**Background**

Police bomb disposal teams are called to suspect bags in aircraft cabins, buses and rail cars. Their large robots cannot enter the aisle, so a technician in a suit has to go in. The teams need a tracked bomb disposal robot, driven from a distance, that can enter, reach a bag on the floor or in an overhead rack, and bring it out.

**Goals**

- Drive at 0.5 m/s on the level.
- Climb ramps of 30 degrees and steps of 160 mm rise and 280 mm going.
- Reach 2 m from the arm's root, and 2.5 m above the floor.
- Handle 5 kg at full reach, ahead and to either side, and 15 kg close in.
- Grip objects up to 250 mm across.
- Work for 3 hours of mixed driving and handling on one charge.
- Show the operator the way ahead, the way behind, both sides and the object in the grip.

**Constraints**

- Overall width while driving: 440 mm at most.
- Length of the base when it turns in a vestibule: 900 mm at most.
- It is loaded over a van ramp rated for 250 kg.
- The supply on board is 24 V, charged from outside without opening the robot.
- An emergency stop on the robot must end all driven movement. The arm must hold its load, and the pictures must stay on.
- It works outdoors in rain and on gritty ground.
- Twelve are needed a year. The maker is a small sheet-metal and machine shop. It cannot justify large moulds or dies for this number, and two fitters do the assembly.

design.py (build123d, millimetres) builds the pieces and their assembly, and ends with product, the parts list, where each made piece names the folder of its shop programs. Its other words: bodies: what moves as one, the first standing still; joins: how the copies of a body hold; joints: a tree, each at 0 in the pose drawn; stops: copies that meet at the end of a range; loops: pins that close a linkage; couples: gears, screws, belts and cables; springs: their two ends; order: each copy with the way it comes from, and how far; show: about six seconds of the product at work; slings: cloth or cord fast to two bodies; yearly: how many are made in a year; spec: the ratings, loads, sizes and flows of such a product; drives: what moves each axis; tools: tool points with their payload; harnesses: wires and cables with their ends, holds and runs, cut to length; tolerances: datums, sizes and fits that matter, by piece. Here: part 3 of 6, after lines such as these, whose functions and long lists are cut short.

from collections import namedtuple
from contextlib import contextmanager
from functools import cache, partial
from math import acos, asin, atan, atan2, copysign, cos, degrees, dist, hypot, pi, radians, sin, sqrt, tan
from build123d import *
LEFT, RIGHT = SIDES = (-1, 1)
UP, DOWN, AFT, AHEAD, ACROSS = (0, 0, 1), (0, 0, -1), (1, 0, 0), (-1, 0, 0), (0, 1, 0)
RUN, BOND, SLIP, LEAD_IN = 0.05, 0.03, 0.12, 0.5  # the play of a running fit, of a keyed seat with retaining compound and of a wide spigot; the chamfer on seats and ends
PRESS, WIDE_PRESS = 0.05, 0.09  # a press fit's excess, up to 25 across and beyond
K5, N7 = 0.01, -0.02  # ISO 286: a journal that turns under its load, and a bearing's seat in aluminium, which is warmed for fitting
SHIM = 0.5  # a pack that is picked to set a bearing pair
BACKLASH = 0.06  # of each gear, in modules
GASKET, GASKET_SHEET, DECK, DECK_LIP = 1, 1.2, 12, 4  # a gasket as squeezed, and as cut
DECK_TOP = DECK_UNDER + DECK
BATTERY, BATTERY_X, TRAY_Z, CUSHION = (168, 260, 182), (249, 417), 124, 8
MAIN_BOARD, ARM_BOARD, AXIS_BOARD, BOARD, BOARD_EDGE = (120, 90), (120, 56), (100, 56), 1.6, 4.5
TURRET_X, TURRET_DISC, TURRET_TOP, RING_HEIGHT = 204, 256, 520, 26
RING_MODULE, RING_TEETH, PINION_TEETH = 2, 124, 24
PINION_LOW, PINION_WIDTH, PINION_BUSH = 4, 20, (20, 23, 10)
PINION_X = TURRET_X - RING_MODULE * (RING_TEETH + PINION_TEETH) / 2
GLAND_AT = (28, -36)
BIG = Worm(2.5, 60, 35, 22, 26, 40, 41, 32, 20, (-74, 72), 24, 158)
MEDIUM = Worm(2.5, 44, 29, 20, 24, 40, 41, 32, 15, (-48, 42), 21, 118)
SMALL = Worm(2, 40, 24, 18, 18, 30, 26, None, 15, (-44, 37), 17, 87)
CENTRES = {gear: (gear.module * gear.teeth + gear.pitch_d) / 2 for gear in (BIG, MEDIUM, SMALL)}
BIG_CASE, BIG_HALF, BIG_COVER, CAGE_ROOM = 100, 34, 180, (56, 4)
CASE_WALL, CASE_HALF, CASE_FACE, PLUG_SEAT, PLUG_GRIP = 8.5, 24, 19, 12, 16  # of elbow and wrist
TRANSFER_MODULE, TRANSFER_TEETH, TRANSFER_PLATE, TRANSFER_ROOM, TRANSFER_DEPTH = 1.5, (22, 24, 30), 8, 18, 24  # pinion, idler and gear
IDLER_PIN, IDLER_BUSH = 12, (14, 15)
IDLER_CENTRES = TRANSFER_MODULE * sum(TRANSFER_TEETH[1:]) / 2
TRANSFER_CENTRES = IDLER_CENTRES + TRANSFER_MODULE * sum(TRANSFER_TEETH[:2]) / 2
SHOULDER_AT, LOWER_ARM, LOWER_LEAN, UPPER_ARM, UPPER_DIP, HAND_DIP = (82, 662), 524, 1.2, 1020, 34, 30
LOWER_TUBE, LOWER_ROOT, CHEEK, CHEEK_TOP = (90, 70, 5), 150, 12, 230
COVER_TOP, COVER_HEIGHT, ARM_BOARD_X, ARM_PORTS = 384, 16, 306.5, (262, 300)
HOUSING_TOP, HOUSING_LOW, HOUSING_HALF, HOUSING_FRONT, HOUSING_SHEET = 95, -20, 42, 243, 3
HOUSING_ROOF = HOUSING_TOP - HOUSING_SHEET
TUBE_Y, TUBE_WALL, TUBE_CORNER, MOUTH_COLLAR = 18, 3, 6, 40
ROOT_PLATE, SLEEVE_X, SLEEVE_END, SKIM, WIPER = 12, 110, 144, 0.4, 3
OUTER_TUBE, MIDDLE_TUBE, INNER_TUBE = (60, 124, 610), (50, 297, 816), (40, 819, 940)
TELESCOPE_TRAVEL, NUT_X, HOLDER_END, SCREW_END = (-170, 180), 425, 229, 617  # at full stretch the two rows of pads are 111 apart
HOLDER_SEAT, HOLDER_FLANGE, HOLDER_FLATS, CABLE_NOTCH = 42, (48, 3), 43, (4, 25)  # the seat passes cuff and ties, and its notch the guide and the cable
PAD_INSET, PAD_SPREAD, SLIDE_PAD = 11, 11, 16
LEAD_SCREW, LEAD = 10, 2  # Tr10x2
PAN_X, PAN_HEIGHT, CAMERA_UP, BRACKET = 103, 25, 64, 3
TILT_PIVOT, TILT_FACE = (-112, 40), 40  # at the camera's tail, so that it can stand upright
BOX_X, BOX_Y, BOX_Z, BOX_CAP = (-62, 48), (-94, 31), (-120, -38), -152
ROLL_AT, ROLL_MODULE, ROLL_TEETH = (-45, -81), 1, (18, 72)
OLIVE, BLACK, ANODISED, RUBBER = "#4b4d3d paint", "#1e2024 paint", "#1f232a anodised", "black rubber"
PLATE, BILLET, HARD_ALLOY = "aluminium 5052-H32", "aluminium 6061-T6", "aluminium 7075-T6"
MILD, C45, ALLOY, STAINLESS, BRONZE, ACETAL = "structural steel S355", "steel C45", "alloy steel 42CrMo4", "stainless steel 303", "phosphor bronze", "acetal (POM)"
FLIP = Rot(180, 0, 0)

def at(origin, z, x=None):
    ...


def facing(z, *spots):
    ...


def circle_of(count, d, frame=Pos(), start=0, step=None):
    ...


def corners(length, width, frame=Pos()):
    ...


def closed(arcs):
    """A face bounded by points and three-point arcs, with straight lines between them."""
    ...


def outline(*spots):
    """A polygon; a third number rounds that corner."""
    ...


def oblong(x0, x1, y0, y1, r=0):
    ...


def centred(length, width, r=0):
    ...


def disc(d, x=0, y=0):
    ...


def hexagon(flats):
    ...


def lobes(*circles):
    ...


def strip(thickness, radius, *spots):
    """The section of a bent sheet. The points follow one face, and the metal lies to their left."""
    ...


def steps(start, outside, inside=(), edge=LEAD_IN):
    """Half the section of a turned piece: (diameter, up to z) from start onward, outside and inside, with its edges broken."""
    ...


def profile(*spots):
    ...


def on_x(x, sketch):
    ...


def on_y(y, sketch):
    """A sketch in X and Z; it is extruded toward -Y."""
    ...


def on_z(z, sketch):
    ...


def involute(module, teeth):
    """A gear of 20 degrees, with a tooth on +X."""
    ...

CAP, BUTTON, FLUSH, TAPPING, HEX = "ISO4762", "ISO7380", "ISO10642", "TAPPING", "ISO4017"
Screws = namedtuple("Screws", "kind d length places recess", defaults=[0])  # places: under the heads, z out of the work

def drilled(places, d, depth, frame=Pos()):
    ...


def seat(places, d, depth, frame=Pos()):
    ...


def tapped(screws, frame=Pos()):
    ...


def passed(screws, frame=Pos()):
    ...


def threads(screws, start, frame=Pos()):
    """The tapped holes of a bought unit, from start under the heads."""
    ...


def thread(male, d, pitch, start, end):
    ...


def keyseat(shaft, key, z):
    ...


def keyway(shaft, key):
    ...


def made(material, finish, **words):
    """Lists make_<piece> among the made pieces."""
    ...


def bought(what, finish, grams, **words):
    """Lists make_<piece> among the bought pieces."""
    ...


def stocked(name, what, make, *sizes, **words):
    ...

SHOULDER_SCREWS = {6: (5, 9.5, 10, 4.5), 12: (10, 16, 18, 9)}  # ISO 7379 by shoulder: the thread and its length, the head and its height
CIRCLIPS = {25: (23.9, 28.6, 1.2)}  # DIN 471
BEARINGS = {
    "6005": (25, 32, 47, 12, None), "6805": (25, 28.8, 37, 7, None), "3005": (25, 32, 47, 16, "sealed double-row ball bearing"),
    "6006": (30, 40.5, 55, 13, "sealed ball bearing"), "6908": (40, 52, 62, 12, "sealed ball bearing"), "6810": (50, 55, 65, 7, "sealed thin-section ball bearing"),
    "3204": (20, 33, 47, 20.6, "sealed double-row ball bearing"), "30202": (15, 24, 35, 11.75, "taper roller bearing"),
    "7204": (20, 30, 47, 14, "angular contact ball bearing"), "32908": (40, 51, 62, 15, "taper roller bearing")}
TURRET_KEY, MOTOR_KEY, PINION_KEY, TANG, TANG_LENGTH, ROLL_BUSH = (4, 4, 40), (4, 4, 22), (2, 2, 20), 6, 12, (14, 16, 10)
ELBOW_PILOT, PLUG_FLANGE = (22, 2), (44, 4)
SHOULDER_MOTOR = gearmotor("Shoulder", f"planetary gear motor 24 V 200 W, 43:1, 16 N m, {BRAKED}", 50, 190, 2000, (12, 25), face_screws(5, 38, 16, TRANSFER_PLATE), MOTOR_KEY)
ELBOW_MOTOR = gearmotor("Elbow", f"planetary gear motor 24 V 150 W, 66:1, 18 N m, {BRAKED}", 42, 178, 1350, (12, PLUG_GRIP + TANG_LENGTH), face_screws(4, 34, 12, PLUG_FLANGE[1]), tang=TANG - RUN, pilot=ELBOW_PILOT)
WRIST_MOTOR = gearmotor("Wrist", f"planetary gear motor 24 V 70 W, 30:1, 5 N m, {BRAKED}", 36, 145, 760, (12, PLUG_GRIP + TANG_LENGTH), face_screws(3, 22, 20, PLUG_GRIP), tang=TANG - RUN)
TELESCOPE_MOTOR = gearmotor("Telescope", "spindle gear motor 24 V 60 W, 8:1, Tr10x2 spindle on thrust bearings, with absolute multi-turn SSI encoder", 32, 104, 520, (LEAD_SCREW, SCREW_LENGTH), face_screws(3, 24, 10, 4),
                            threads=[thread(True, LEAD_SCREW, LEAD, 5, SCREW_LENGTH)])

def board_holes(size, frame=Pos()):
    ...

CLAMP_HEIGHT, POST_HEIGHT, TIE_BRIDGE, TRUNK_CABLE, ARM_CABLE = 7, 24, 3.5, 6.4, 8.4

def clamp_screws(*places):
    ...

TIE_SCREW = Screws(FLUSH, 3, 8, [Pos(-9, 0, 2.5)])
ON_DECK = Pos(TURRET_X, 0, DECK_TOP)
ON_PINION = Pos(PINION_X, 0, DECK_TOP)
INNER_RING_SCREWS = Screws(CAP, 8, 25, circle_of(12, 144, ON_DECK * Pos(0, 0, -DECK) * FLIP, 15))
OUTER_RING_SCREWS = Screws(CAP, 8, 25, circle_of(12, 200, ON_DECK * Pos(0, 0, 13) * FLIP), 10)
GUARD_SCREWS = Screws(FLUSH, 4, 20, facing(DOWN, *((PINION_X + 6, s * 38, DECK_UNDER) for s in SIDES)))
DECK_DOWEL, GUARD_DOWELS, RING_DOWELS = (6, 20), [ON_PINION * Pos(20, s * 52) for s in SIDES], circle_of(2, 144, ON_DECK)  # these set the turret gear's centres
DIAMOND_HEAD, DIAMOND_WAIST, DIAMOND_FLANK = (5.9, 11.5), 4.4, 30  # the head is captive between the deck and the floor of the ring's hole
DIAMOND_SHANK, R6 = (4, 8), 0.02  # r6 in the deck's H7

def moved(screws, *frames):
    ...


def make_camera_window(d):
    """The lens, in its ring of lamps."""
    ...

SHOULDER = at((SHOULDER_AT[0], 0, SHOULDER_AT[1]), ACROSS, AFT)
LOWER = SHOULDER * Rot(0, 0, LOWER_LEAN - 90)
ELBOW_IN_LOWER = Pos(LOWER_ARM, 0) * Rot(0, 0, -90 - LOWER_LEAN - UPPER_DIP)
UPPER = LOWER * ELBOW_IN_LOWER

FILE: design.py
TUBE = Pos(0, TUBE_Y) * at((0, 0, 0), AFT, ACROSS)  # in the upper arm's frame: z along the telescope, x up
WRIST_IN_UPPER = Pos(UPPER_ARM, TUBE_Y) * Rot(0, 0, 180)
WRIST = UPPER * WRIST_IN_UPPER
HAND = UPPER * Pos(UPPER_ARM, TUBE_Y) * Rot(0, 0, UPPER_DIP - HAND_DIP)
GRIP = HAND * Pos(0, *ROLL_AT)
ALONG = at((0, 0, 0), AFT, ACROSS)  # turns z along a link

SLEWING_RING = "sealed four-point slewing bearing with outside teeth, module 2, 124 teeth"
DISC_HEIGHT = TURRET_TOP - DECK_TOP
CASE_FOOT = SHOULDER_AT[1] - TURRET_TOP
FOOT_SCREWS = Screws(CAP, 8, 30, facing(ACROSS, *((x, CASE_FOOT + 14, s * 24) for x in (11, 28, 45) for s in SIDES)), 11)
GLAND_PLACE, GUARD_ROOF = Pos(*GLAND_AT, DISC_HEIGHT), PINION_LOW + PINION_WIDTH + 1


@bought(SLEWING_RING, "steel", 1750, threads=threads(INNER_RING_SCREWS, DECK, ON_DECK))
def make_slewing_inner_ring():
    with BuildPart() as p:
        revolve(steps(0, [(171, RING_HEIGHT - 4)], [(120, RING_HEIGHT - 4)]), Axis.Z)
        tapped(INNER_RING_SCREWS, ON_DECK)
        drilled([place * FLIP for place in RING_DOWELS], DECK_DOWEL[0], 12, ON_DECK)
    return p.part


@bought(f"hardened, ground diamond locating pin, head {DIAMOND_HEAD[0]} x {DIAMOND_HEAD[1]}, shank {DIAMOND_SHANK[0]} r6 x {DIAMOND_SHANK[1]}", "steel", 2, material="steel")
def make_diamond_pin():  # clocks the slewing ring, and is relieved along X, toward the round dowel
    (shank, length), (head, height), half = DIAMOND_SHANK, DIAMOND_HEAD, DIAMOND_WAIST / 2
    tip = half / tan(radians(DIAMOND_FLANK))
    with BuildPart() as p:
        revolve(steps(-length, [(shank + R6, 0), (head, height)]), Axis.Z)
        extrude(on_z(0, disc(2 * head) - outline((half, 0), (0, tip), (-half, 0), (0, -tip))), height, mode=Mode.SUBTRACT)
    return p.part


@bought(SLEWING_RING, "#77756a paint", 3900)
def make_slewing_outer_ring():
    with BuildPart() as p:
        extrude(on_z(4, involute(RING_MODULE, RING_TEETH)), RING_HEIGHT - 4)
        drilled(Pos(0, 0, RING_HEIGHT), 171.1, RING_HEIGHT)
        passed(OUTER_RING_SCREWS, ON_DECK)
    return p.part


def spur_gear(module, teeth, width, bore, key=None, hub=None):
    """hub: its diameter, and how far it stands out under and over the teeth."""
    d, under, over = hub or (0, 0, 0)
    with BuildPart() as p:
        extrude(involute(module, teeth), width)
        if hub:
            revolve(steps(-under, [(d, width + over)]), Axis.Z)
        seat([Pos(0, 0, width + over), FLIP * Pos(0, 0, under)], bore, under + width + over)
        if key:
            keyway(bore, key)
    return p.part


@made(ALLOY, "steel")
def make_turret_pinion():  # runs in a bush in the deck and one in the guard, so the motor gives it torque only
    return spur_gear(RING_MODULE, PINION_TEETH, PINION_WIDTH, 12, TURRET_KEY, (PINION_BUSH[0] - RUN, PINION_LOW + DECK - 1, PINION_BUSH[2] + 1))


@made(BILLET, ANODISED)
def make_turret_disc():
    with BuildPart() as p:
        revolve(steps(RING_HEIGHT, [(TURRET_DISC, DISC_HEIGHT)], [(130, DISC_HEIGHT - 8), (0, DISC_HEIGHT)], 1.5), Axis.Z)
        tapped(OUTER_RING_SCREWS, ON_DECK)
        passed(moved(FOOT_SCREWS, SHOULDER), ON_DECK)
        drilled(GLAND_PLACE, 16, 9)
    return p.part


@made(BILLET, ANODISED)
def make_pinion_guard():
    ring, height = TURRET_X - PINION_X, DISC_HEIGHT - 2
    with BuildPart() as p:
        extrude(outline((-31, -26, 18), (40, -78, 4), (70, -60), (70, 60), (40, 78, 4), (-31, 26, 18)), height)
        extrude(disc(TURRET_DISC + 5, ring, 0), height, mode=Mode.SUBTRACT)
        extrude(lobes((0, 0, 28), (40, 0, 28)), GUARD_ROOF, mode=Mode.SUBTRACT)
        seat(Pos(0, 0, GUARD_ROOF) * FLIP, PINION_BUSH[1], PINION_BUSH[2] + 1)
        drilled([place * FLIP for place in GUARD_DOWELS], DECK_DOWEL[0], 12, ON_PINION)
        tapped(GUARD_SCREWS, ON_PINION)
    return p.part


def gland(d, bore):
    flats = {12: 15, 16: 19}[d]
    with BuildPart() as p:
        revolve(steps(-8, [(d, 0), (d - 0.8, 5.5), (flats + 2, flats + 1), (d, flats + 6)], edge=1), Axis.Z)
        extrude(hexagon(flats), 3.5)
        drilled(Pos(0, 0, 30), bore, 40)
    return p.part


@bought("barrier gland M16 x 1.5, IP68, with its resin", "nickel", 30, threads=[thread(True, 16, 1.5, 0, -8)])
def make_large_gland():  # the resin is poured between the trunk's leads, and a glue-lined shrink sleeve goes on from its neck
    return gland(16, TRUNK_CABLE + 0.6)


@bought("GLAND M12", "nickel", 14)
def make_small_gland():
    return gland(12, 4.8)


def worm_place(gear):
    return at((0, CENTRES[gear], 0), AFT, (0, -1, 0))


def worm_thread(gear):
    """Cuts a single right-hand start of 20 degrees, with a gap on +X at z = 0."""
    lead, r = pi * gear.module, gear.pitch_d / 2
    root, top = r - 1.25 * gear.module, r + gear.module + 0.2
    gap = lambda radius: lead / 4 + BACKLASH * gear.module + (radius - r) * tan(radians(20))
    turn = Solid.sweep(profile((root, -gap(root)), (top, -gap(top)), (top, gap(top)), (root, gap(root))), Wire([Edge.make_helix(lead, lead, r)]), is_frenet=True)
    count = int(gear.thread / lead) + 2
    for k in range(-count, count):
        add(Pos(0, 0, k * lead) * turn, mode=Mode.SUBTRACT)


def worm_set(gear):
    """A gear works cuts each wheel with a hob like its worm, so that they touch along lines, and finishes bore and journals to the drawing."""
    return f"worm reducer set, module {gear.module}, {gear.teeth}:1, centres {CENTRES[gear]:g}: case-hardened ground worm and throated CuSn12Ni wheel"


def worm_wheel(gear, shimmed=0):
    """Rim and tooth gaps wrap round the worm; a gap's section is the same all the way"""
    m, centres, half, rim = gear.module, CENTRES[gear], gear.width / 2, gear.rim / 2
    r, hub, web = m * gear.teeth / 2, gear.shaft / 2 + 5, round(0.6 * half)
    flank = [(r + height * m, width * m) for height, width in ((-1.25, 0.45), (0, 0.9), (1.1, 1.45))]
    section = closed([[(width, y) for y, width in flank], [(-width, y) for y, width in flank[::-1]]])
    gap = Rot(0, -degrees(atan(m / gear.pitch_d)), 0) * Solid.revolve(section, 160, Axis((0, centres, 0), AFT)).rotate(Axis((0, centres, 0), AFT), -80)
    with BuildPart() as p:
        revolve(profile((0, -half), (hub, -half), (hub, -web), (r - 5 * m, -web), (r - 4 * m, -rim), (r + 1.3 * m, -rim), (r + 1.3 * m, rim), (r - 4 * m, rim), (r - 5 * m, web),
                        (hub, web), (hub, half - shimmed), (0, half - shimmed)), Axis.Z)
        revolve(Plane.XZ * disc(gear.pitch_d - 2 * m, centres), Axis.Z, mode=Mode.SUBTRACT)
        add([Rot(0, 0, 360 * (k + 0.5) / gear.teeth) * gap for k in range(gear.teeth)], mode=Mode.SUBTRACT)
        extrude(hexagon(gear.seat), half, both=True, mode=Mode.SUBTRACT)
    return p.part


def joint_shaft(gear, shoulder, end):
    with BuildPart() as p:
        revolve(steps(-shoulder, [(gear.shaft + K5, shoulder)], edge=0.3), Axis.Z)
        extrude(hexagon(gear.hexagon - RUN), end, both=True)
        extrude(hexagon(gear.seat - RUN), gear.width / 2 - 0.7, both=True)
    return p.part


def drive_flange(gear, hub, d, start, face, end, screws):
    with BuildPart() as p:
        revolve(steps(start, [(hub - RUN, face), (d, end)]), Axis.Z)
        extrude(hexagon(gear.hexagon), end, mode=Mode.SUBTRACT)
        passed(screws)
    return p.part


GEAR_KEY, GEAR_SEAT, GEAR_WIDTH, GEAR_HUB = (5, 5, 20), 16, 14, 9
BIG_BORE, BIG_BEARING = BEARINGS["32908"][2] + N7, BIG.width / 2 + BEARINGS["32908"][3]
BIG_WORM = worm_place(BIG)
TRANSFER = at((BIG.ends[1], CENTRES[BIG], 0), AFT, DOWN)  # on the case's rear face: x toward the motor
SHOULDER_MOTOR_AT = Pos(TRANSFER_CENTRES, 0)
BIG_CAP_AT = at((BIG.ends[0], CENTRES[BIG], 0), AHEAD, ACROSS)
BIG_CAP_SCREWS = Screws(CAP, 4, 14, circle_of(6, 55, Pos(0, 0, 4), 30))
BIG_COVER_SCREWS = Screws(FLUSH, 4, 14, circle_of(7, 168, Pos(0, 0, BIG_HALF), 135, 45))
TRANSFER_SCREWS = Screws(FLUSH, 6, 20, corners(48, 48, Pos(0, 0, TRANSFER_PLATE)))
TRANSFER_LID_SCREWS = Screws(BUTTON, 4, 30, [Pos(x, s * 27.5, TRANSFER_PLATE + TRANSFER_DEPTH) for x in (44, 66) for s in SIDES])
TRANSFER_DOWEL, TRANSFER_DOWELS = (5, 16), [Pos(55, s * 27.5) for s in SIDES]  # these keep the idler pin's two seats in line
TRANSFER_PINS = [Pos(IDLER_CENTRES, 0), *TRANSFER_DOWELS]  # reamed through plate and cover together
CHEEK_Z = LOWER_TUBE[1] / 2
CHEEK_FACE = CHEEK_Z + CHEEK
BIG_FLANGE_SCREWS = Screws(FLUSH, 6, 16, circle_of(6, 68, Pos(0, 0, CHEEK_FACE + 5), 30))
SHAFT_CAP, SHAFT_CAP_AT = 3, Pos(0, 0, CHEEK_FACE + 5)
SHAFT_CAP_SCREWS = Screws(FLUSH, 4, 10, circle_of(3, 20, Pos(0, 0, SHAFT_CAP)))
BARREL_AT, BAND_Z, MOTOR_LEAD = TRANSFER * SHOULDER_MOTOR_AT * Rot(0, 0, 12), -113, 5.2
LEAD_OFF = (SHOULDER_MOTOR.d + MOTOR_LEAD) / 2
CASE_POST_AT = at((0, 112, BIG_HALF), UP, (0, -1, 0))


@made(HARD_ALLOY, ANODISED)
def make_shoulder_case():
    front, rear = BIG.ends
    low, top, hub = CENTRES[BIG] + BIG_HALF, Pos(0, 0, BIG_HALF), BIG.width / 2
    with BuildPart() as p:
        extrude(disc(2 * BIG_CASE), BIG_HALF, both=True)
        extrude(outline((front, 40), (rear, 40), (rear, CASE_FOOT), (-2, CASE_FOOT), (-2, low, 9), (front, low)), BIG_HALF, both=True)
        extrude([oblong(rear, 120, 51, 160, 8.5), oblong(-120, front, 58, 120)], BIG_HALF, both=True, mode=Mode.SUBTRACT)
        drilled(top, BIG_COVER + 0.4, 6)
        drilled(top, BIG.pocket, BIG_HALF + 24)
        extrude(on_z(-24, disc(78)), 24 - hub - 1)
        seat(Pos(0, 0, -hub - 1), BIG_BORE, BIG_BEARING - hub - 1)
        drilled(Pos(0, 0, -BIG_BEARING), *CAGE_ROOM)  # the shoulder bears on the cup alone
        drilled(Pos(), 47, BIG_HALF)
        seat([BIG_CAP_AT, TRANSFER], 47 + N7, rear - front)
        for screws in (FOOT_SCREWS, BIG_COVER_SCREWS, moved(BIG_CAP_SCREWS, BIG_CAP_AT), moved(TRANSFER_SCREWS, TRANSFER), clamp_screws(CASE_POST_AT)):
            tapped(screws)
    return p.part


@made(HARD_ALLOY, ANODISED)
def make_shoulder_cover():
    hub = BIG.width / 2
    with BuildPart() as p:
        revolve(steps(hub + 1, [(78, 24), (BIG.pocket - SLIP, BIG_HALF - 6), (BIG_COVER, BIG_HALF)], [(BIG_BORE, BIG_BEARING), (CAGE_ROOM[0], BIG_BEARING + CAGE_ROOM[1]), (47, BIG_HALF)]), Axis.Z)
        passed(BIG_COVER_SCREWS)
    return p.part


@bought(worm_set(BIG), "bronze", 2400, material="bronze")
def make_shoulder_worm_wheel():  # 370 MPa on the flanks at full stretch with the payload, of 520 allowed by DIN 3996
    return worm_wheel(BIG, shimmed=SHIM)


GEAR_START = TRANSFER_PLATE + 2
GEAR_KEY_Z = BIG.ends[1] + GEAR_START + (GEAR_WIDTH - GEAR_HUB) / 2


@bought(worm_set(BIG), "steel", 740, material="steel")
def make_shoulder_worm():
    front, rear = BIG.ends
    with BuildPart() as p:
        revolve(steps(front + SHIM, [(BIG.journal + K5, front + SHIM + 14), (27, -BIG.thread), (BIG.pitch_d + 2 * BIG.module, BIG.thread), (27, rear - 14), (BIG.journal + K5, rear + GEAR_START - GEAR_HUB),
                                     (GEAR_SEAT - BOND, rear + GEAR_START + GEAR_WIDTH + 1)]), Axis.Z)
        worm_thread(BIG)
        keyseat(GEAR_SEAT, GEAR_KEY, GEAR_KEY_Z)
    return p.part


@made(ALLOY, "blackened steel")
def make_shoulder_shaft():
    with BuildPart() as p:
        add(joint_shaft(BIG, CHEEK_Z, CHEEK_FACE + 5))
        tapped(moved(SHAFT_CAP_SCREWS, SHAFT_CAP_AT, FLIP * SHAFT_CAP_AT))
    return p.part


@made(PLATE, ANODISED)
def make_shaft_cap():  # keeps water out of the flange's hexagon
    with BuildPart() as p:
        extrude(disc(44), SHAFT_CAP)
        passed(SHAFT_CAP_SCREWS)
    return p.part


@bought("stainless steel cable tie 4.6", "stainless steel", 3, flexible=True)
def make_motor_band():
    with BuildPart() as p:
        for metal, mode in ((0.5, Mode.ADD), (0, Mode.SUBTRACT)):
            extrude(lobes((0, 0, (SHOULDER_MOTOR.d - 1) / 2 + metal), (0, LEAD_OFF, MOTOR_LEAD / 2 + metal)), 2.3, both=True, mode=mode)
    return p.part


@made(ALLOY, "blackened steel")
def make_shoulder_flange():
    return drive_flange(BIG, 50, 90, CHEEK_Z, CHEEK_FACE, CHEEK_FACE + 5, BIG_FLANGE_SCREWS)


@made(HARD_ALLOY, ANODISED)
def make_shoulder_worm_cap():
    with BuildPart() as p:
        revolve(steps(0, [(64, 4), (44, 7)], [(38, 1.5), (0, 7)]), Axis.Z)
        passed(BIG_CAP_SCREWS)
    return p.part


def transfer_outline():
    end = TRANSFER_CENTRES + 28
    return outline((-33, -33, 10), (end, -33, 28), (end, 33, 28), (-33, 33, 10))


@made(HARD_ALLOY, ANODISED)
def make_transfer_plate():
    with BuildPart() as p:
        extrude(transfer_outline(), TRANSFER_PLATE)
        drilled(FLIP, 38, TRANSFER_PLATE)
        drilled(SHOULDER_MOTOR_AT * FLIP, 24, TRANSFER_PLATE)
        drilled(Pos(IDLER_CENTRES, 0) * FLIP, IDLER_PIN, TRANSFER_PLATE)
        drilled([place * FLIP for place in TRANSFER_DOWELS], TRANSFER_DOWEL[0], TRANSFER_PLATE)
        passed(TRANSFER_SCREWS)
        passed(moved(SHOULDER_MOTOR.screws, SHOULDER_MOTOR_AT))
        tapped(TRANSFER_LID_SCREWS)
    return p.part


@made(BILLET, ANODISED)
def make_transfer_cover():  # square at the back, round the three gears
    with BuildPart() as p:
        extrude(transfer_outline(), TRANSFER_DEPTH)
        fillet(p.edges().group_by(Axis.Z)[-1], 3)
        extrude(lobes((0, 0, 26), (TRANSFER_CENTRES, 0, 20)), TRANSFER_ROOM, mode=Mode.SUBTRACT)
        seat(Pos(IDLER_CENTRES, 0, TRANSFER_ROOM) * FLIP, IDLER_PIN, TRANSFER_DEPTH - TRANSFER_ROOM)  # 16 MPa at the motor's peak
        seat([place * FLIP for place in TRANSFER_DOWELS], TRANSFER_DOWEL[0], 12)
        passed(TRANSFER_LID_SCREWS, Pos(0, 0, TRANSFER_PLATE))
    return p.part


@made(ALLOY, "steel")
def make_transfer_pinion():
    return spur_gear(TRANSFER_MODULE, TRANSFER_TEETH[0], GEAR_WIDTH, 12, MOTOR_KEY, (22, GEAR_HUB, 0))


@made(ALLOY, "steel")
def make_transfer_idler():  # hardened like its mates: at the motor's peak 165 MPa, reversed, of 250 at the roots, and 880 of 1150 on the flanks
    return spur_gear(TRANSFER_MODULE, TRANSFER_TEETH[1], TRANSFER_ROOM - 0.4, IDLER_BUSH[0])


@made(ALLOY, "steel")
def make_transfer_gear():
    return spur_gear(TRANSFER_MODULE, TRANSFER_TEETH[2], GEAR_WIDTH, GEAR_SEAT, GEAR_KEY, (28, GEAR_HUB, 0))


# ---------------------------------------------------------------- lower arm

BOTH = (Pos(), FLIP)  # a link's right and left face
TUBE_BACK = LOWER_TUBE[0] / 2
CHEEK_SCREWS = Screws(BUTTON, 8, 30, corners(48, 52, Pos((LOWER_ROOT + CHEEK_TOP) / 2, 0, CHEEK_FACE)))
ELBOW_FLANGE_SCREWS = Screws(FLUSH, 5, 8, circle_of(8, 63, Pos(0, 0, CHEEK_Z + 3.5), 22.5))
ELBOW_HUB = 46
ARM_COVER_SCREWS = Screws(CAP, 4, 10, facing(ACROSS, *((x, TUBE_BACK + 5, s * 24) for x in (CHEEK_TOP + 8, COVER_TOP - 9) for s in SIDES)), 12)
ARM_BOARD_AT = at((ARM_BOARD_X, TUBE_BACK + 6, 0), (0, -1, 0), AFT)
ARM_BOARD_SCREWS = Screws(TAPPING, 2.9, 8, board_holes(ARM_BOARD, ARM_BOARD_AT))
CHEEK_CLAMP_AT = Pos(105, 10, CHEEK_FACE)
ARM_POST_AT = Pos(342, 0, CHEEK_Z)


@made(HARD_ALLOY, ANODISED)
def make_shoulder_cheek():
    with BuildPart() as p:
        extrude(lobes((0, 0, 64), (LOWER_ROOT, 21, 33)), CHEEK / 2, both=True)
        extrude(oblong(LOWER_ROOT - 12, CHEEK_TOP, 8 - TUBE_BACK, TUBE_BACK + COVER_HEIGHT + 5, 4), CHEEK / 2, both=True)
        drilled(Pos(0, 0, CHEEK / 2), 50, CHEEK)
        here = Pos(0, 0, CHEEK_Z + CHEEK / 2)
        tapped(moved(BIG_FLANGE_SCREWS, SHOULDER), LOWER * here)
        tapped(clamp_screws(CHEEK_CLAMP_AT), here)
        passed(CHEEK_SCREWS, here)
    return p.part


@made(BILLET, ANODISED)
def make_lower_arm_tube():
    depth, width, wall = LOWER_TUBE
    end = LOWER_ARM + depth / 2 - wall
    with BuildPart() as p:
        extrude(on_x(LOWER_ROOT, centred(depth, width, wall)), end - LOWER_ROOT)
        extrude(on_x(LOWER_ROOT, centred(depth - 2 * wall, width - 2 * wall)), end, mode=Mode.SUBTRACT)
        r = depth / 2 - wall - 0.5
        fork = outline((0, -depth), (LOWER_ARM - 78, -depth), (LOWER_ARM - 78, -r, 9), (end - 0.5, -r, r), (end - 0.5, r, r), (LOWER_ARM - 66, r, 9), (LOWER_ARM - 66, depth), (0, depth))
        extrude(fork, width, both=True, mode=Mode.INTERSECT)
        drilled(ELBOW_IN_LOWER * Pos(0, 0, CHEEK_Z), ELBOW_HUB, width)
        extrude(on_y(TUBE_BACK, Pos(ARM_BOARD_X, 0) * centred(ARM_BOARD[0] + 2, ARM_BOARD[1], 6.5)), wall, mode=Mode.SUBTRACT)
        drilled([Pos(x, 0, CHEEK_Z) for x in ARM_PORTS], 20, wall)
        passed(moved(CHEEK_SCREWS, *BOTH))
        for screws in (moved(ELBOW_FLANGE_SCREWS, *(ELBOW_IN_LOWER * f for f in BOTH)), ARM_COVER_SCREWS, clamp_screws(ARM_POST_AT)):
            tapped(screws)
    return p.part


@made(BILLET, ANODISED)
def make_arm_root_block():
    depth, width, wall = LOWER_TUBE
    with BuildPart() as p:
        extrude(on_x(LOWER_ROOT, centred(depth - 2 * wall - 0.4, width - 2 * wall - 0.1, 3)), CHEEK_TOP - LOWER_ROOT - 2)
        extrude(on_x(LOWER_ROOT + 10, centred(36, 50, 10.5)), CHEEK_TOP, mode=Mode.SUBTRACT)
        tapped(moved(CHEEK_SCREWS, *BOTH))
    return p.part


@made("rubber EPDM", RUBBER)
def make_arm_bung():  # keeps the rain from the elbow's fork off the board
    depth, width, wall = LOWER_TUBE
    with BuildPart() as p:
        extrude(centred(depth - 2 * wall, width - 2 * wall, 0.5), CUSHION)
    return p.part


@made("PA12", BLACK)
def make_arm_cover():
    top, half = TUBE_BACK + COVER_HEIGHT, CHEEK_Z - 2
    with BuildPart() as p:
        extrude(on_y(top, oblong(LOWER_ROOT, COVER_TOP, -half, half, 5)), COVER_HEIGHT)
        fillet(p.edges().group_by(Axis.Y)[-1], 3)
        extrude(on_y(top - 2.5, oblong(LOWER_ROOT + 4, COVER_TOP - 4, 4 - half, half - 4, 2)), COVER_HEIGHT, mode=Mode.SUBTRACT)
        extrude([place * on_z(-5, disc(13)) for place in ARM_COVER_SCREWS.places], COVER_HEIGHT - 2)
        extrude([place * on_z(-BOARD, disc(7)) for place in ARM_BOARD_SCREWS.places], -8)
        passed(ARM_COVER_SCREWS)
        tapped(ARM_BOARD_SCREWS)
    return p.part


# ---------------------------------------------------------------- the worm gears of elbow and wrist

GEAR_BEARINGS = {MEDIUM: ("6908", "6908"), SMALL: ("6006", "6005")}  # in the case and in its cover
CASE_R = {gear: gear.pocket / 2 + CASE_WALL for gear in GEAR_BEARINGS}
CAP_AT = {gear: at((gear.ends[0], CENTRES[gear], 0), AHEAD, ACROSS) for gear in GEAR_BEARINGS}
MOTOR_AT = {gear: at((gear.ends[1] + 1 + PLUG_GRIP, CENTRES[gear], 0), AHEAD, ACROSS) for gear in GEAR_BEARINGS}
WORM_BEARING, WORM_BORE, PLUG, WORM_CAP, WORM_CAGE_ROOM = BEARINGS["30202"][3], BEARINGS["30202"][2] + N7, 32, (43, 6), (30, 1.5)
WORM_CAP_SCREWS = Screws(FLUSH, 4, 14, corners(31, 31, Pos(0, 0, WORM_CAP[1])))
COVER_SCREWS = {gear: Screws(FLUSH, 3, 12, circle_of(5, gear.pocket + 8, Pos(0, 0, CASE_HALF), 160, 55)) for gear in GEAR_BEARINGS}
PLUG_SPOTS = {gear: [MOTOR_AT[gear] * at((0, s * CASE_HALF, PLUG_GRIP - 5.5), (0, s, 0)) for s in SIDES] for gear in GEAR_BEARINGS}
PLUG_SCREWS = [Screws(BUTTON, 5, 16, [place]) for place in PLUG_SPOTS[SMALL]]
PLUG_PIN = (6, CASE_HALF - PLUG // 2)  # the elbow's shoulder screws, in reamed holes: 680 N each at the motor's peak


def bearing_seat(gear, k):
    """Its bore, where it ends, and the opening of its shoulder."""
    _, _, outside, width, _ = BEARINGS[GEAR_BEARINGS[gear][k]]
    return outside + N7, gear.width / 2 + width, outside - 6


def gear_room(gear, top):
    """The wheel's pocket with its bearing seat, the worm's bore with the shoulder that takes its thrust, and their screws."""
    floor, (start, end), (bore, deep, opening) = gear.rim / 2 + 0.5, gear.ends, bearing_seat(gear, 0)
    extrude(on_z(CASE_FACE, oblong(start, end + PLUG_SEAT, CENTRES[gear] - 17, top)), CASE_HALF - CASE_FACE)
    extrude(on_z(CASE_FACE, disc(2 * CASE_R[gear] + 1)), CASE_HALF, mode=Mode.SUBTRACT)
    drilled(Pos(0, 0, CASE_FACE), gear.pocket, CASE_FACE + floor)
    seat(Pos(0, 0, -floor), bore, deep - floor)
    drilled(Pos(), opening, CASE_HALF)
    drilled(CAP_AT[gear], PLUG, end + PLUG_SEAT - start)
    seat(CAP_AT[gear], WORM_BORE, end - start)
    tapped(COVER_SCREWS[gear])
    tapped(moved(WORM_CAP_SCREWS, CAP_AT[gear]))


def gear_cover(gear, play):
    bore, deep, opening = bearing_seat(gear, 1)
    revolve(steps(gear.rim / 2 + 0.5, [(round(bore) + 11, CASE_FACE - 2.5), (gear.pocket - play, CASE_FACE), (2 * CASE_R[gear], CASE_HALF)], [(bore, deep), (opening, CASE_HALF)]), Axis.Z)
    passed(COVER_SCREWS[gear])


@made(HARD_ALLOY, ANODISED)
def make_elbow_gear_cover():
    with BuildPart() as p:
        gear_cover(MEDIUM, SLIP)
    return p.part


@made(HARD_ALLOY, ANODISED)
def make_gear_cover():  # the wrist's
    with BuildPart() as p:
        gear_cover(SMALL, RUN)
        tapped(WRIST_CAP_SCREWS)
    return p.part


def slotted_worm(gear):
    start, end, journal = gear.ends[0] + SHIM, gear.ends[1], gear.journal + K5
    with BuildPart() as p:
        revolve(steps(start, [(journal, start + WORM_BEARING), (gear.pitch_d - 3 * gear.module, -gear.thread), (gear.pitch_d + 2 * gear.module, gear.thread),
                              (gear.pitch_d - 3 * gear.module, end - WORM_BEARING), (journal, end)]), Axis.Z)
        worm_thread(gear)
        extrude(on_z(end, centred(20, TANG)), 0.5 - TANG_LENGTH, mode=Mode.SUBTRACT)
    return p.part


@bought(worm_set(MEDIUM), "bronze", 1250, material="bronze")
def make_elbow_worm_wheel():  # 480 MPa on the flanks at full stretch with the payload
    return worm_wheel(MEDIUM)


@bought(worm_set(MEDIUM), "steel", 310, material="steel")
def make_elbow_worm():
    return slotted_worm(MEDIUM)


@bought(worm_set(SMALL), "bronze", 550, material="bronze")
def make_wrist_worm_wheel():  # 380 MPa on the flanks with the payload
    return worm_wheel(SMALL)


@bought(worm_set(SMALL), "steel", 185, material="steel")
def make_wrist_worm():
    return slotted_worm(SMALL)


@made(HARD_ALLOY, ANODISED)
def make_worm_cap():
    side, thickness = WORM_CAP
    with BuildPart() as p:
        extrude(centred(side, side, 4), thickness)
        drilled(FLIP, *WORM_CAGE_ROOM)
        passed(WORM_CAP_SCREWS)
    return p.part


@made(HARD_ALLOY, ANODISED)
def make_motor_plug():  # the wrist's
    with BuildPart() as p:
        revolve(steps(0, [(PLUG - RUN, PLUG_GRIP)], [(13, PLUG_GRIP)], 0.3), Axis.Z)
        passed(WRIST_MOTOR.screws)
        for screws in PLUG_SCREWS:
            tapped(screws, MOTOR_AT[SMALL])
    return p.part


@made(HARD_ALLOY, ANODISED)
def make_elbow_motor_flange():  # four M4 of class 10.9 at 4.5 kN hold 45 N m by friction, twice the motor's peak
    (d, thickness), (pilot, depth) = PLUG_FLANGE, ELBOW_PILOT
    with BuildPart() as p:
        revolve(steps(0, [PLUG_FLANGE, (PLUG - RUN, PLUG_GRIP)], [(pilot, depth + 0.3), (12.5, PLUG_GRIP)]), Axis.Z)
        extrude([place * disc(11) for place in ELBOW_MOTOR.screws.places], PLUG_GRIP, mode=Mode.SUBTRACT)
        extrude(oblong(-d, -18.5, -d, d), thickness, mode=Mode.SUBTRACT)  # over the case's beam
        passed(ELBOW_MOTOR.screws)
        drilled(PLUG_SPOTS[MEDIUM], SHOULDER_SCREWS[PLUG_PIN[0]][0], CASE_HALF, MOTOR_AT[MEDIUM])
    return p.part


ELBOW_BEARING = bearing_seat(MEDIUM, 0)[1]


@made(ALLOY, "blackened steel")
def make_elbow_shaft():
    return joint_shaft(MEDIUM, ELBOW_BEARING, CHEEK_Z - LOWER_TUBE[2] - 0.2)


@made(ALLOY, "blackened steel")
def make_elbow_flange():
    return drive_flange(MEDIUM, ELBOW_HUB, 78, ELBOW_BEARING, CHEEK_Z, CHEEK_Z + 3.5, ELBOW_FLANGE_SCREWS)


# ---------------------------------------------------------------- elbow housing and telescope: the motor lies above the tube, and the housing is only a cover

BEAM_END, BEAM_Y, BEAM_Z, ROOT_HALF = SLEEVE_X - ROOT_PLATE, (6, 48), 8, HOUSING_HALF - HOUSING_SHEET - 0.5
BEAM_SCREWS = Screws(FLUSH, 8, 30, facing(AFT, *((SLEEVE_X, y, z) for y in (BEAM_Y[0] + 7, BEAM_Y[1] - 10) for z in (6.5 - CASE_HALF, BEAM_Z - 6.5))))
SLEEVE_SCREWS = [Screws(CAP, 6, length, facing(AHEAD, *((BEAM_END, y, s * 32) for s in SIDES))) for y, length in ((24, 20), (68, 25))]
ROOF_SCREWS = Screws(BUTTON, 5, 10, facing(ACROSS, *((x, HOUSING_TOP, s * z) for x, z in ((-20, 19), (20, 19), (SLEEVE_END - 6, 30)) for s in SIDES)))
ROOF_RAIL_AT, ROOF_RAIL = at((-52, HOUSING_TOP, 8), ACROSS, AFT), (100, 11, 7.5)
ROOF_RAIL_SCREWS = Screws(FLUSH, 4, 10, [Pos(s * 25, 0, ROOF_RAIL[2]) for s in SIDES])
HOUSING_POST_AT = Pos(10, 56, HOUSING_HALF)
HOUSING_PORT = Pos(62, 56, HOUSING_HALF)
PAN_AT = at((PAN_X, HOUSING_TOP, 0), ACROSS, AFT)
SERVO_SCREWS = Screws(BUTTON, 4, 10, [Pos(0, s * 15, -BRACKET) * FLIP for s in SIDES])
HORN_SCREWS = Screws(FLUSH, 3, 8, circle_of(4, 18, Pos(0, 0, PAN_HEIGHT + BRACKET), 45))
TUBE_PORT, PAN_PORT, BUFFER = (19.5, 19.5), Pos(-20, -19), (68, 27, 12)


@made(HARD_ALLOY, ANODISED)
def make_elbow_case():
    start, end, r, (low, high) = MEDIUM.ends[0], MEDIUM.ends[1] + PLUG_SEAT, CASE_R[MEDIUM], BEAM_Y
    with BuildPart() as p:
        extrude(on_z(-CASE_HALF, outline((start, HOUSING_ROOF), (start, high - 2.5, 5.5), (-r, 28, 40), (-r, -r, r), (r, -r, r), (r, low, 5.5), (BEAM_END, low), (BEAM_END, high), (end, high, 5.5), (end, HOUSING_ROOF))), CASE_HALF + CASE_FACE)
        extrude(on_z(BEAM_Z, oblong(r + 6, BEAM_END, low, high)), CASE_FACE, mode=Mode.SUBTRACT)  # the cables' way into the telescope
        gear_room(MEDIUM, HOUSING_ROOF)
        drilled(PLUG_SPOTS[MEDIUM], PLUG_PIN[0], PLUG_SEAT)
        tapped(BEAM_SCREWS)
        tapped(ROOF_SCREWS)
    return p.part


def motor_trough():
    """The elbow motor's way through the telescope's root, in the tubes' frame."""
    return lobes(*((y - TUBE_Y, 0, ELBOW_MOTOR.d / 2 + 2) for y in (CENTRES[MEDIUM], HOUSING_TOP)))


@made(HARD_ALLOY, ANODISED)
def make_root_plate():
    with BuildPart() as p:
        extrude(on_z(BEAM_END, oblong(-TUBE_Y, 78 - TUBE_Y, -ROOT_HALF, ROOT_HALF, 4)), ROOT_PLATE)
        extrude([motor_trough(), lobes((3.5, 13, 4.5), (*TUBE_PORT, 5.5))], SLEEVE_X, mode=Mode.SUBTRACT)
        for screws in (BEAM_SCREWS, *SLEEVE_SCREWS):
            passed(screws, TUBE)
    return p.part


def elbow_housing(side):
    """One of two angles that are welded along the roof."""
    tail, above, spots = -112, HOUSING_TOP + 5, [(HOUSING_TOP, 0), (HOUSING_TOP, side * HOUSING_HALF), (HOUSING_LOW, side * HOUSING_HALF)]
    with BuildPart() as p:
        extrude(on_x(-140, strip(HOUSING_SHEET, 4, *spots[::side])), 140 + HOUSING_FRONT)
        extrude(outline((HOUSING_FRONT, HOUSING_LOW), (HOUSING_FRONT, above), (tail, above), (tail, HOUSING_TOP - 9), (-122, 34, 50), (-92, HOUSING_LOW, 30)), 50, both=True, mode=Mode.INTERSECT)
        drilled(HOUSING_PORT, 22, HOUSING_SHEET)
        drilled(PAN_AT * PAN_PORT, 13, HOUSING_SHEET)
        passed(ROOF_SCREWS)
        passed(moved(SERVO_SCREWS, PAN_AT))
        tapped(clamp_screws(HOUSING_POST_AT))
        tapped(moved(ROOF_RAIL_SCREWS, ROOF_RAIL_AT))
    return p.part

@bought("dovetail accessory rail 11 x 100", ANODISED, 20)
def make_accessory_rail():
    length, width, height = ROOF_RAIL
    flank = [(width / 2, 0), (width / 2, 3), (width / 2 - 1.5, 3), (width / 2, height - 2), (width / 2, height)]
    with BuildPart() as p:
        extrude(on_x(0, outline(*flank, *((-y, z) for y, z in flank[::-1]))), length / 2, both=True)
        passed(ROOF_RAIL_SCREWS)
    return p.part


@made(PLATE, BLACK)
def make_housing_nose():
    half, tube = HOUSING_HALF - HOUSING_SHEET, OUTER_TUBE[0] / 2 + 1
    with BuildPart() as p:
        extrude(on_x(HOUSING_FRONT, outline((HOUSING_LOW, -half), (HOUSING_ROOF, -half, 4), (HOUSING_ROOF, half, 4), (HOUSING_LOW, half),
                                            (HOUSING_LOW, tube), (TUBE_Y + tube, tube, TUBE_CORNER), (TUBE_Y + tube, -tube, TUBE_CORNER), (HOUSING_LOW, -tube))), -HOUSING_SHEET)
    return p.part


@made(PLATE, BLACK)
def make_left_elbow_housing():
    return elbow_housing(LEFT)


@made(PLATE, BLACK)
def make_right_elbow_housing():
    return elbow_housing(RIGHT)


@made("rubber EPDM", RUBBER)
def make_elbow_buffer():
    with BuildPart() as p:
        extrude(centred(*BUFFER[:2], 2), BUFFER[2])
    return p.part


def square(side):
    return centred(side, side, TUBE_CORNER)


@made(BILLET, ANODISED)
def make_root_sleeve():
    (side, start, _), low, top = OUTER_TUBE, -18 - TUBE_Y, HOUSING_ROOF - TUBE_Y
    with BuildPart() as p:
        extrude(on_z(SLEEVE_X, outline((low, -ROOT_HALF), (top, -ROOT_HALF, 4.5), (top, ROOT_HALF, 4.5), (low, ROOT_HALF))), SLEEVE_END - SLEEVE_X)
        extrude(on_y(0, outline((low, SLEEVE_X), (low + 10, SLEEVE_X), (low, SLEEVE_X + 19))), ROOT_HALF, both=True, mode=Mode.SUBTRACT)  # room for the folded lower arm
        extrude(on_z(start, square(side + 0.8)), SLEEVE_END - start, mode=Mode.SUBTRACT)
        extrude(motor_trough(), SLEEVE_END, mode=Mode.SUBTRACT)
        drilled(Pos(0, 0, start), HOLDER_SEAT, start - SLEEVE_X)
        extrude(on_z(SLEEVE_X, centred(HOLDER_FLATS + 0.2, HOLDER_FLANGE[0] + 0.6, 10)), HOLDER_FLANGE[1], mode=Mode.SUBTRACT)
        extrude(oblong(*CABLE_NOTCH, *CABLE_NOTCH, 6.5), start, mode=Mode.SUBTRACT)
        for screws in (*SLEEVE_SCREWS, ROOF_SCREWS):
            tapped(screws, TUBE)
    return p.part


def pad_spots(side, z):
    """Two on each face of a tube."""
    return [Rot(0, 0, 90 * k) * at((side / 2, s * PAD_SPREAD, z), AFT) for k in range(4) for s in SIDES]


MOUTH_PADS, HEEL_PADS = pad_spots(OUTER_TUBE[0], OUTER_TUBE[2] - PAD_INSET), pad_spots(MIDDLE_TUBE[0], MIDDLE_TUBE[1] + PAD_INSET)
TUBE_GAP = (OUTER_TUBE[0] - MIDDLE_TUBE[0]) / 2 - TUBE_WALL - RUN - SHIM  # each pad has a pack of shims, picked to suit the tubes and added to as it wears
COLLAR_SEAT, MOUTH = OUTER_TUBE[0] - 2 * SKIM, OUTER_TUBE[2] + WIPER
COLLAR_SCREWS = Screws(FLUSH, 3, 8, [Rot(0, 0, a) * at((OUTER_TUBE[0] / 2 + 3.5, 0, MOUTH - 30), AFT) for a in (90, 270)])
NUT_SCREWS = Screws(FLUSH, 4, 12, [Rot(0, 0, a) * at((MIDDLE_TUBE[0] / 2, 0, NUT_X), AFT) for a in (0, 180)])
NECK_SCREWS = Screws(FLUSH, 4, 10, facing(AFT, *((INNER_TUBE[0] / 2, s * 8, INNER_TUBE[2] - back) for back in (12, 32, 52) for s in SIDES)))


def tube_walls(side, start, end):
    extrude(on_z(start, square(side)), end - start)
    extrude(on_z(start, centred(side - 2 * TUBE_WALL, side - 2 * TUBE_WALL, TUBE_CORNER - TUBE_WALL)), end - start, mode=Mode.SUBTRACT)


@made(BILLET, ANODISED)
def make_outer_tube():
    with BuildPart() as p:
        tube_walls(*OUTER_TUBE)
        for k in range(4):  # the collar's seat is milled true
            extrude(Rot(0, 0, 90 * k) * on_x(COLLAR_SEAT / 2, oblong(-40, 40, MOUTH - MOUTH_COLLAR, MOUTH)), SKIM, mode=Mode.SUBTRACT)
        drilled(MOUTH_PADS, SLIDE_PAD, TUBE_WALL)
        tapped(COLLAR_SCREWS)
    return p.part


@made(BILLET, ANODISED)
def make_middle_tube():
    with BuildPart() as p:
        tube_walls(*MIDDLE_TUBE)
        drilled(HEEL_PADS, 8, TUBE_WALL)
        passed(NUT_SCREWS)
    return p.part


@made(BILLET, ANODISED)
def make_inner_tube():
    with BuildPart() as p:
        tube_walls(*INNER_TUBE)
        passed(NECK_SCREWS)
    return p.part


@made(HARD_ALLOY, ANODISED)
def make_mouth_collar():
    with BuildPart() as p:
        extrude(centred(OUTER_TUBE[0] + 7, OUTER_TUBE[0] + 7, 8), -MOUTH_COLLAR)
        extrude(centred(COLLAR_SEAT + 0.1, COLLAR_SEAT + 0.1, 4.1), -MOUTH_COLLAR, mode=Mode.SUBTRACT)
        passed(COLLAR_SCREWS, Pos(0, 0, MOUTH))
    return p.part


@made("rubber NBR", RUBBER)
def make_mouth_wiper():
    with BuildPart() as p:
        extrude(square(COLLAR_SEAT - 0.4), WIPER)
        extrude(square(MIDDLE_TUBE[0]), WIPER, mode=Mode.SUBTRACT)
    return p.part


@made(BILLET, ANODISED)
def make_step_collar():
    with BuildPart() as p:
        extrude(on_z(-28, centred(MIDDLE_TUBE[0] + 6, MIDDLE_TUBE[0] + 6, 7)), 45)
        extrude(square(MIDDLE_TUBE[0] + 0.6), -28, mode=Mode.SUBTRACT)
        extrude(on_z(INNER_TUBE[1] - MIDDLE_TUBE[2], square(INNER_TUBE[0] + 0.4)), 17, mode=Mode.SUBTRACT)
        extrude(square(INNER_TUBE[0] - 2 * TUBE_WALL), 17, mode=Mode.SUBTRACT)
    return p.part


@made(ACETAL, "white plastic")
def make_mouth_pad():
    with BuildPart() as p:
        revolve(steps(-TUBE_WALL - TUBE_GAP - SHIM, [(SLIDE_PAD - RUN, -SKIM - SHIM)]), Axis.Z)
    return p.part


@made(ACETAL, "white plastic")
def make_heel_pad():
    with BuildPart() as p:
        revolve(steps(-TUBE_WALL + 0.2, [(8 + PRESS, SHIM), (SLIDE_PAD, SHIM + TUBE_GAP)]), Axis.Z)
    return p.part


TELESCOPE_MOTOR_AT = Pos(0, 0, HOLDER_END - 4)
NUT_HALF, LOOP = 8, 15.5  # the hand's cable rolls in a loop of this radius, this far to the right of the screw
NUT_TIE_AT = {s: at((-LOOP, s * NUT_HALF, NUT_X + 4), (0, s, 0), UP) for s in SIDES}


@made(BILLET, "aluminium")
def make_motor_holder():  # slides in from behind with motor, guide and tied cable; the root plate shuts its flange in, and the flats take the torque
    with BuildPart() as p:
        length = HOLDER_END - SLEEVE_X
        revolve(steps(0, [HOLDER_FLANGE, (HOLDER_SEAT - RUN, OUTER_TUBE[1] - SLEEVE_X), (36, length)], [(32.6, length - 4), (0, length)]), Axis.Z)
        extrude([oblong(s * HOLDER_FLATS / 2, s * HOLDER_FLATS, -20, 20) for s in SIDES], HOLDER_FLANGE[1], mode=Mode.SUBTRACT)
        drilled(Pos(0, 0, length), 14, 4)
        passed(moved(TELESCOPE_MOTOR.screws, TELESCOPE_MOTOR_AT), Pos(0, 0, SLEEVE_X))
    return p.part


GUIDE_WALL, GUIDE_LOW, GUIDE_TOP, GUIDE_SHEET, CUFF = NUT_HALF + 0.5, -8, LOOP + 5.5, 1.5, 12


@made("PA12", "black plastic")
def make_guide_cuff():
    with BuildPart() as p:
        revolve(steps(-CUFF, [(40, 3)], [(36.2, 0), (13, 3)], 0), Axis.Z)
        extrude(oblong(GUIDE_WALL, GUIDE_TOP, GUIDE_WALL, GUIDE_TOP), CUFF, both=True, mode=Mode.SUBTRACT)
        extrude(oblong(GUIDE_LOW - 3, GUIDE_WALL, 6.5, GUIDE_WALL + 5), CUFF + 3)
        extrude(on_z(3, oblong(GUIDE_LOW - 0.1, GUIDE_TOP, GUIDE_WALL - 0.1, GUIDE_WALL + GUIDE_SHEET + 0.1)), CUFF, mode=Mode.SUBTRACT)
    return p.part


@made(PLATE, ANODISED)
def make_cable_guide():  # a wall between the lead screw and the cable's loop, with a roof on which the loop unrolls
    with BuildPart() as p:
        extrude(on_z(3, strip(GUIDE_SHEET, GUIDE_SHEET, (GUIDE_LOW, GUIDE_WALL), (GUIDE_TOP, GUIDE_WALL), (GUIDE_TOP, 20))), NUT_X + TELESCOPE_TRAVEL[1] - 13 - HOLDER_END)
    return p.part


@made(BRONZE, "bronze", threads=[thread(False, LEAD_SCREW, LEAD, -9, 9)])
def make_telescope_nut():
    with BuildPart() as p:
        extrude(centred(MIDDLE_TUBE[0] - 2 * TUBE_WALL - 0.1, 2 * NUT_HALF, 1), 9, both=True)
        drilled(Pos(0, 0, 9), LEAD_SCREW, 18)
        tapped(NUT_SCREWS, Pos(0, 0, NUT_X))
        tapped(moved(TIE_SCREW, *NUT_TIE_AT.values()), Pos(0, 0, NUT_X))
    return p.part


# ---------------------------------------------------------------- main camera

SERVO = "sealed rotary servo actuator 12 V 6 W, 3 N m, CAN, with absolute encoder and slip ring of 8 ways"
TILT_SERVO_AT = at((TILT_PIVOT[0], -TILT_FACE - PAN_HEIGHT, TILT_PIVOT[1]), ACROSS, AFT)  # in the pan frame: x ahead, z up
MAIN_CAMERA_AT = at((0, 0, CAMERA_UP), AFT, UP)
CAMERA_SEAT, SERVO_BOSS = 42, (33, 11)
CRADLE_SCREWS = Screws(FLUSH, 4, 10, facing(DOWN, *((TILT_PIVOT[0] + s * 9, 0, CAMERA_UP - CAMERA_SEAT - BRACKET) for s in SIDES)))
MAIN_CAM = "sealed zoom camera 12 V 8 W with lamp, CAN control of zoom, focus and lamp, and a floating video output"
LEVER_SEAT, LENS = (14, 28, 100), 100
LEVER_STUD, LEVER_KNUCKLE, LEVER_HANDLE = Screws(CAP, 6, 8, [Pos(*LEVER_SEAT)]), 28, (50, 54)  # the handle's angle and length


@bought(SERVO, "#39404f paint", 140, threads=threads(SERVO_SCREWS, BRACKET))
def make_camera_servo():
    with BuildPart() as p:
        loft([centred(62, 52, 6), on_z(PAN_HEIGHT - 2, centred(46, 44, 6))])
        extrude(on_x(SERVO_BOSS[0], disc(17, 0, SERVO_BOSS[1])), -12)
        drilled(Pos(0, 0, PAN_HEIGHT), 28.1, 12)
        tapped(SERVO_SCREWS)
    return p.part


@bought(SERVO, "aluminium", 20, threads=threads(HORN_SCREWS, BRACKET))
def make_camera_servo_horn():
    with BuildPart() as p:
        revolve(steps(PAN_HEIGHT - 12, [(28, PAN_HEIGHT)]), Axis.Z)
        tapped(HORN_SCREWS)
    return p.part


@made(PLATE, ANODISED)
def make_camera_yoke():
    back, (x, z) = -TILT_FACE - PAN_HEIGHT - BRACKET, TILT_PIVOT
    with BuildPart() as p:
        extrude(on_x(x + 42, strip(BRACKET, 4, (back, z), (back, PAN_HEIGHT), (18, PAN_HEIGHT))), -x - 24)
        extrude(on_y(back + BRACKET, outline((x - 12, z - 22, 8), (x + 12, z - 22, 8), (x + 36, z - 7), (18, z - 7), (18, z), (x + 42, z + 22, 20), (x - 12, z + 22, 8))), BRACKET)
        extrude(on_z(PAN_HEIGHT, outline((x + 42, -34), (-18, 18), (x + 42, 18))), BRACKET, mode=Mode.SUBTRACT)
        extrude(on_z(PAN_HEIGHT, lobes((0, -30, 4), (0, -14.5, 4))), BRACKET, mode=Mode.SUBTRACT)
        passed(HORN_SCREWS)
        passed(moved(SERVO_SCREWS, TILT_SERVO_AT))
    return p.part


@made(PLATE, ANODISED)
def make_camera_cradle():
    low = CAMERA_UP - CAMERA_SEAT - BRACKET
    with BuildPart() as p:
        extrude(on_x(TILT_PIVOT[0], strip(BRACKET, 4, (-TILT_FACE, TILT_PIVOT[1] + 14), (-TILT_FACE, low), (12, low))), 16, both=True)
        drilled(TILT_SERVO_AT * Pos(0, 0, PAN_HEIGHT + BRACKET), 8, BRACKET)
        passed(moved(HORN_SCREWS, TILT_SERVO_AT))
        passed(CRADLE_SCREWS)
    return p.part


@bought(MAIN_CAM, BLACK, 520, threads=threads(CRADLE_SCREWS, BRACKET, MAIN_CAMERA_AT) + threads(LEVER_STUD, 0))
def make_main_camera():
    with BuildPart() as p:
        revolve(profile((0, -144), (28, -144, 14), (28, -96), (25, -94), (25, -62), (19, -56), (19, 28), (22, 30), (22, LENS + 6, 2), (17, LENS + 6), (17, LENS), (0, LENS)), Axis.Z)
        extrude(on_z(TILT_PIVOT[0], oblong(-CAMERA_SEAT, 0, -10, 10)), 15, both=True)
        extrude(on_z(LEVER_SEAT[2] - 14, lobes((8, 16, 9), (*LEVER_SEAT[:2], 9))), 14)
        extrude(on_z(-100, lobes((0, 0, 8), (14, 23, 8))), 30)
        for z, top in ((44, 27), (-78, 30)):  # the caps over focus and zoom
            extrude(on_x(0, disc(16, 0, z)), top)
        extrude(on_z(-138, disc(26, 21, 35)), 108, mode=Mode.SUBTRACT)
        tapped(LEVER_STUD)
        tapped(CRADLE_SCREWS, MAIN_CAMERA_AT)
    return p.part


@bought(MAIN_CAM, "#d8dadd paint", 110)
def make_camera_lamp():
    with BuildPart() as p:
        extrude(on_z(-130, disc(26, 21, 35)), 94)
        fillet(p.edges().filter_by(GeomType.CIRCLE), 4)
    return p.part


MAIN_WINDOW = stocked("Main camera window", MAIN_CAM, make_camera_window, 34, finish="#101418 plastic", grams=8)


@bought("clamp lever with M6 x 8 stud, for attachments at the lens", "aluminium", 28, threads=[thread(True, LEVER_STUD.d, 1, 0, -LEVER_STUD.length)])
def make_camera_lever():
    knuckle, (angle, length) = Pos(0, 0, LEVER_KNUCKLE), LEVER_HANDLE
    with BuildPart() as p:
        revolve(steps(-LEVER_STUD.length, [(LEVER_STUD.d, 0), (11, LEVER_KNUCKLE)]), Axis.Z)
        extrude(knuckle * on_y(0, disc(17)), 7, both=True)
        loft([knuckle * Rot(0, -angle, 0) * on_z(z, disc(d)) for z, d in ((0, 13), (length, 9))])
    return p.part


# ---------------------------------------------------------------- wrist

NECK_X = UPPER_ARM - INNER_TUBE[2]
NECK, NECK_RING = INNER_TUBE[0] - 2 * TUBE_WALL - 0.1, 8
WRIST_CAP_SCREWS = Screws(CAP, 3, 10, circle_of(3, 74, Pos(0, 0, CASE_HALF + 4), 60), 24)
WRIST_SCREWS = Screws(BUTTON, 6, 12, circle_of(4, 48, Pos(0, 0, BOX_Z[1] - 5) * FLIP, 0, 60))
WRIST_SPIGOT, WRIST_DOWEL, WRIST_DOWELS = (30, 4), (8, 12), [Pos(s * 26, -30, BOX_Z[1] + 7) for s in SIDES]  # the dowels take the torque
WRIST_NEAR, WRIST_FAR, WRIST_JOURNAL = bearing_seat(SMALL, 0)[1], bearing_seat(SMALL, 1)[1], BEARINGS["6005"][0]
WRIST_CAP_TOP, WRIST_CAP_PORT = 46, at((66, 30, 32), (0.6, 0.8, 0))


@made(HARD_ALLOY, ANODISED)
def make_wrist_case():
    start, end, r = SMALL.ends[0], SMALL.ends[1] + PLUG_SEAT, CASE_R[SMALL]
    shoulder, low = NECK_X - NECK_RING, CENTRES[SMALL] + 22
    with BuildPart() as p:
        extrude(on_z(-CASE_HALF, outline((start, low), (start, 27), (-r, 27, 4), (-r, -r, r), (44, -r, 8), (58, -22, 8.5), (shoulder, -22), (shoulder, 22), (end, 22, 5.5), (end, low))), CASE_HALF + CASE_FACE)
        extrude(on_x(shoulder, centred(NECK, NECK, 3.5)), 70)
        extrude(on_z(4, oblong(54, 160, -6, 6, 5.5)), CASE_FACE, mode=Mode.SUBTRACT)
        gear_room(SMALL, low)
        for screws in PLUG_SCREWS:
            passed(screws)
        tapped(moved(NECK_SCREWS, TUBE), WRIST_IN_UPPER)
    return p.part


@made(BILLET, "aluminium")
def make_neck_ring():
    with BuildPart() as p:
        extrude(disc(54), NECK_RING)
        extrude(centred(NECK + 0.3, NECK + 0.3, 3), NECK_RING, mode=Mode.SUBTRACT)
    return p.part


@made(STAINLESS, "stainless steel")
def make_wrist_shaft():
    (groove, _, clip), (spigot, depth), hub = CIRCLIPS[WRIST_JOURNAL], WRIST_SPIGOT, SMALL.width / 2
    end, journal = WRIST_FAR + clip + 3, WRIST_JOURNAL + K5
    with BuildPart() as p:
        revolve(steps(BOX_Z[1] - depth, [(spigot - RUN, BOX_Z[1]), (94, BOX_Z[1] + 7), (37, -WRIST_NEAR), (SMALL.shaft + K5, -hub), (SMALL.shaft - 1.2, hub - 0.5), (journal, WRIST_FAR), (groove, WRIST_FAR + clip + 0.1), (journal, end)]), Axis.Z)
        extrude(on_z(-hub, disc(SMALL.shaft + 1) - hexagon(SMALL.seat - RUN)), SMALL.width, mode=Mode.SUBTRACT)
        seat([Pos(0, 0, end), Pos(0, 0, BOX_Z[1] - depth) * FLIP], 17, end - BOX_Z[1])
        drilled([HAND * place for place in WRIST_DOWELS], *WRIST_DOWEL, WRIST)
        tapped(moved(WRIST_SCREWS, HAND), WRIST)
    return p.part


@made("PA12", BLACK)
def make_wrist_cable_cap():
    end, height = NECK_X - NECK_RING - 0.5, WRIST_CAP_TOP - CASE_HALF
    with BuildPart() as p:
        extrude(on_z(CASE_HALF, lobes((0, 0, CASE_R[SMALL]), (end - 18, 0, 18))), height)
        fillet(p.edges().group_by(Axis.Z)[-1], 9)
        extrude(on_z(CASE_HALF, lobes((0, 0, CASE_R[SMALL] - 5), (end - 18, 0, 13.5))), height - 3, mode=Mode.SUBTRACT)
        extrude([place * on_z(-4, disc(11)) for place in WRIST_CAP_SCREWS.places], height - 2)
        drilled(WRIST_CAP_PORT, 7, 30)
        passed(WRIST_CAP_SCREWS)
    return p.part


# ---------------------------------------------------------------- drive box and gripper

ROLL = Pos(0, *ROLL_AT) * ALONG  # in the hand's frame: z along the roll axis, x up
BOX_LID, BOX_WALLS, BOX_CHAMFER, BOX_POCKET, BOX_TAPER = 3, (10, 14), 13, 15, 16
BOX_LID_SCREWS = Screws(BUTTON, 4, 10, facing(DOWN, *((x, y, BOX_Z[0] - BOX_LID) for x in (BOX_X[0] + 6, BOX_X[1] - 6) for y in (BOX_Y[0] + 9, BOX_Y[1] - BOX_CHAMFER - 6))))
BOX_CAP_SCREWS = Screws(CAP, 4, 12, facing(AHEAD, (BOX_X[0] - 5, -84, -95), (BOX_X[0] - 5, 22, -55)), 95)
ROLL_MOTOR_X, ROLL_SLEEVE, SADDLE = -24, 36, 6  # the motor's sleeve lies in a bore that is cut with the bearing seats
ROLL_MOTOR_AT, SLEEVE_NOSE = at((ROLL_MOTOR_X, 0, ROLL_AT[1]), AFT, ACROSS), ROLL_MOTOR_X + ROLL_BUSH[2]
ROLL_SLEEVE_SCREW = Screws(BUTTON, 5, 20, facing(ACROSS, (SLEEVE_NOSE - 5, BOX_Y[1], ROLL_AT[1])))
MOUNT_DEPTH = 10
MOUNT_SCREWS = Screws(FLUSH, 3, 16, circle_of(3, 45, Pos(0, 0, BOX_X[0] - MOUNT_DEPTH) * FLIP, 60))
SLIP_RING_SCREWS = Screws(BUTTON, 3, 8, circle_of(3, 44, Pos(0, 0, BOX_X[0] - MOUNT_DEPTH - 2.5) * FLIP))
CARRIER_SCREWS = Screws(BUTTON, 4, 10, facing(AHEAD, (BOX_X[0] - 4, -72, -53), (BOX_X[0] - 4, 4, -53)))
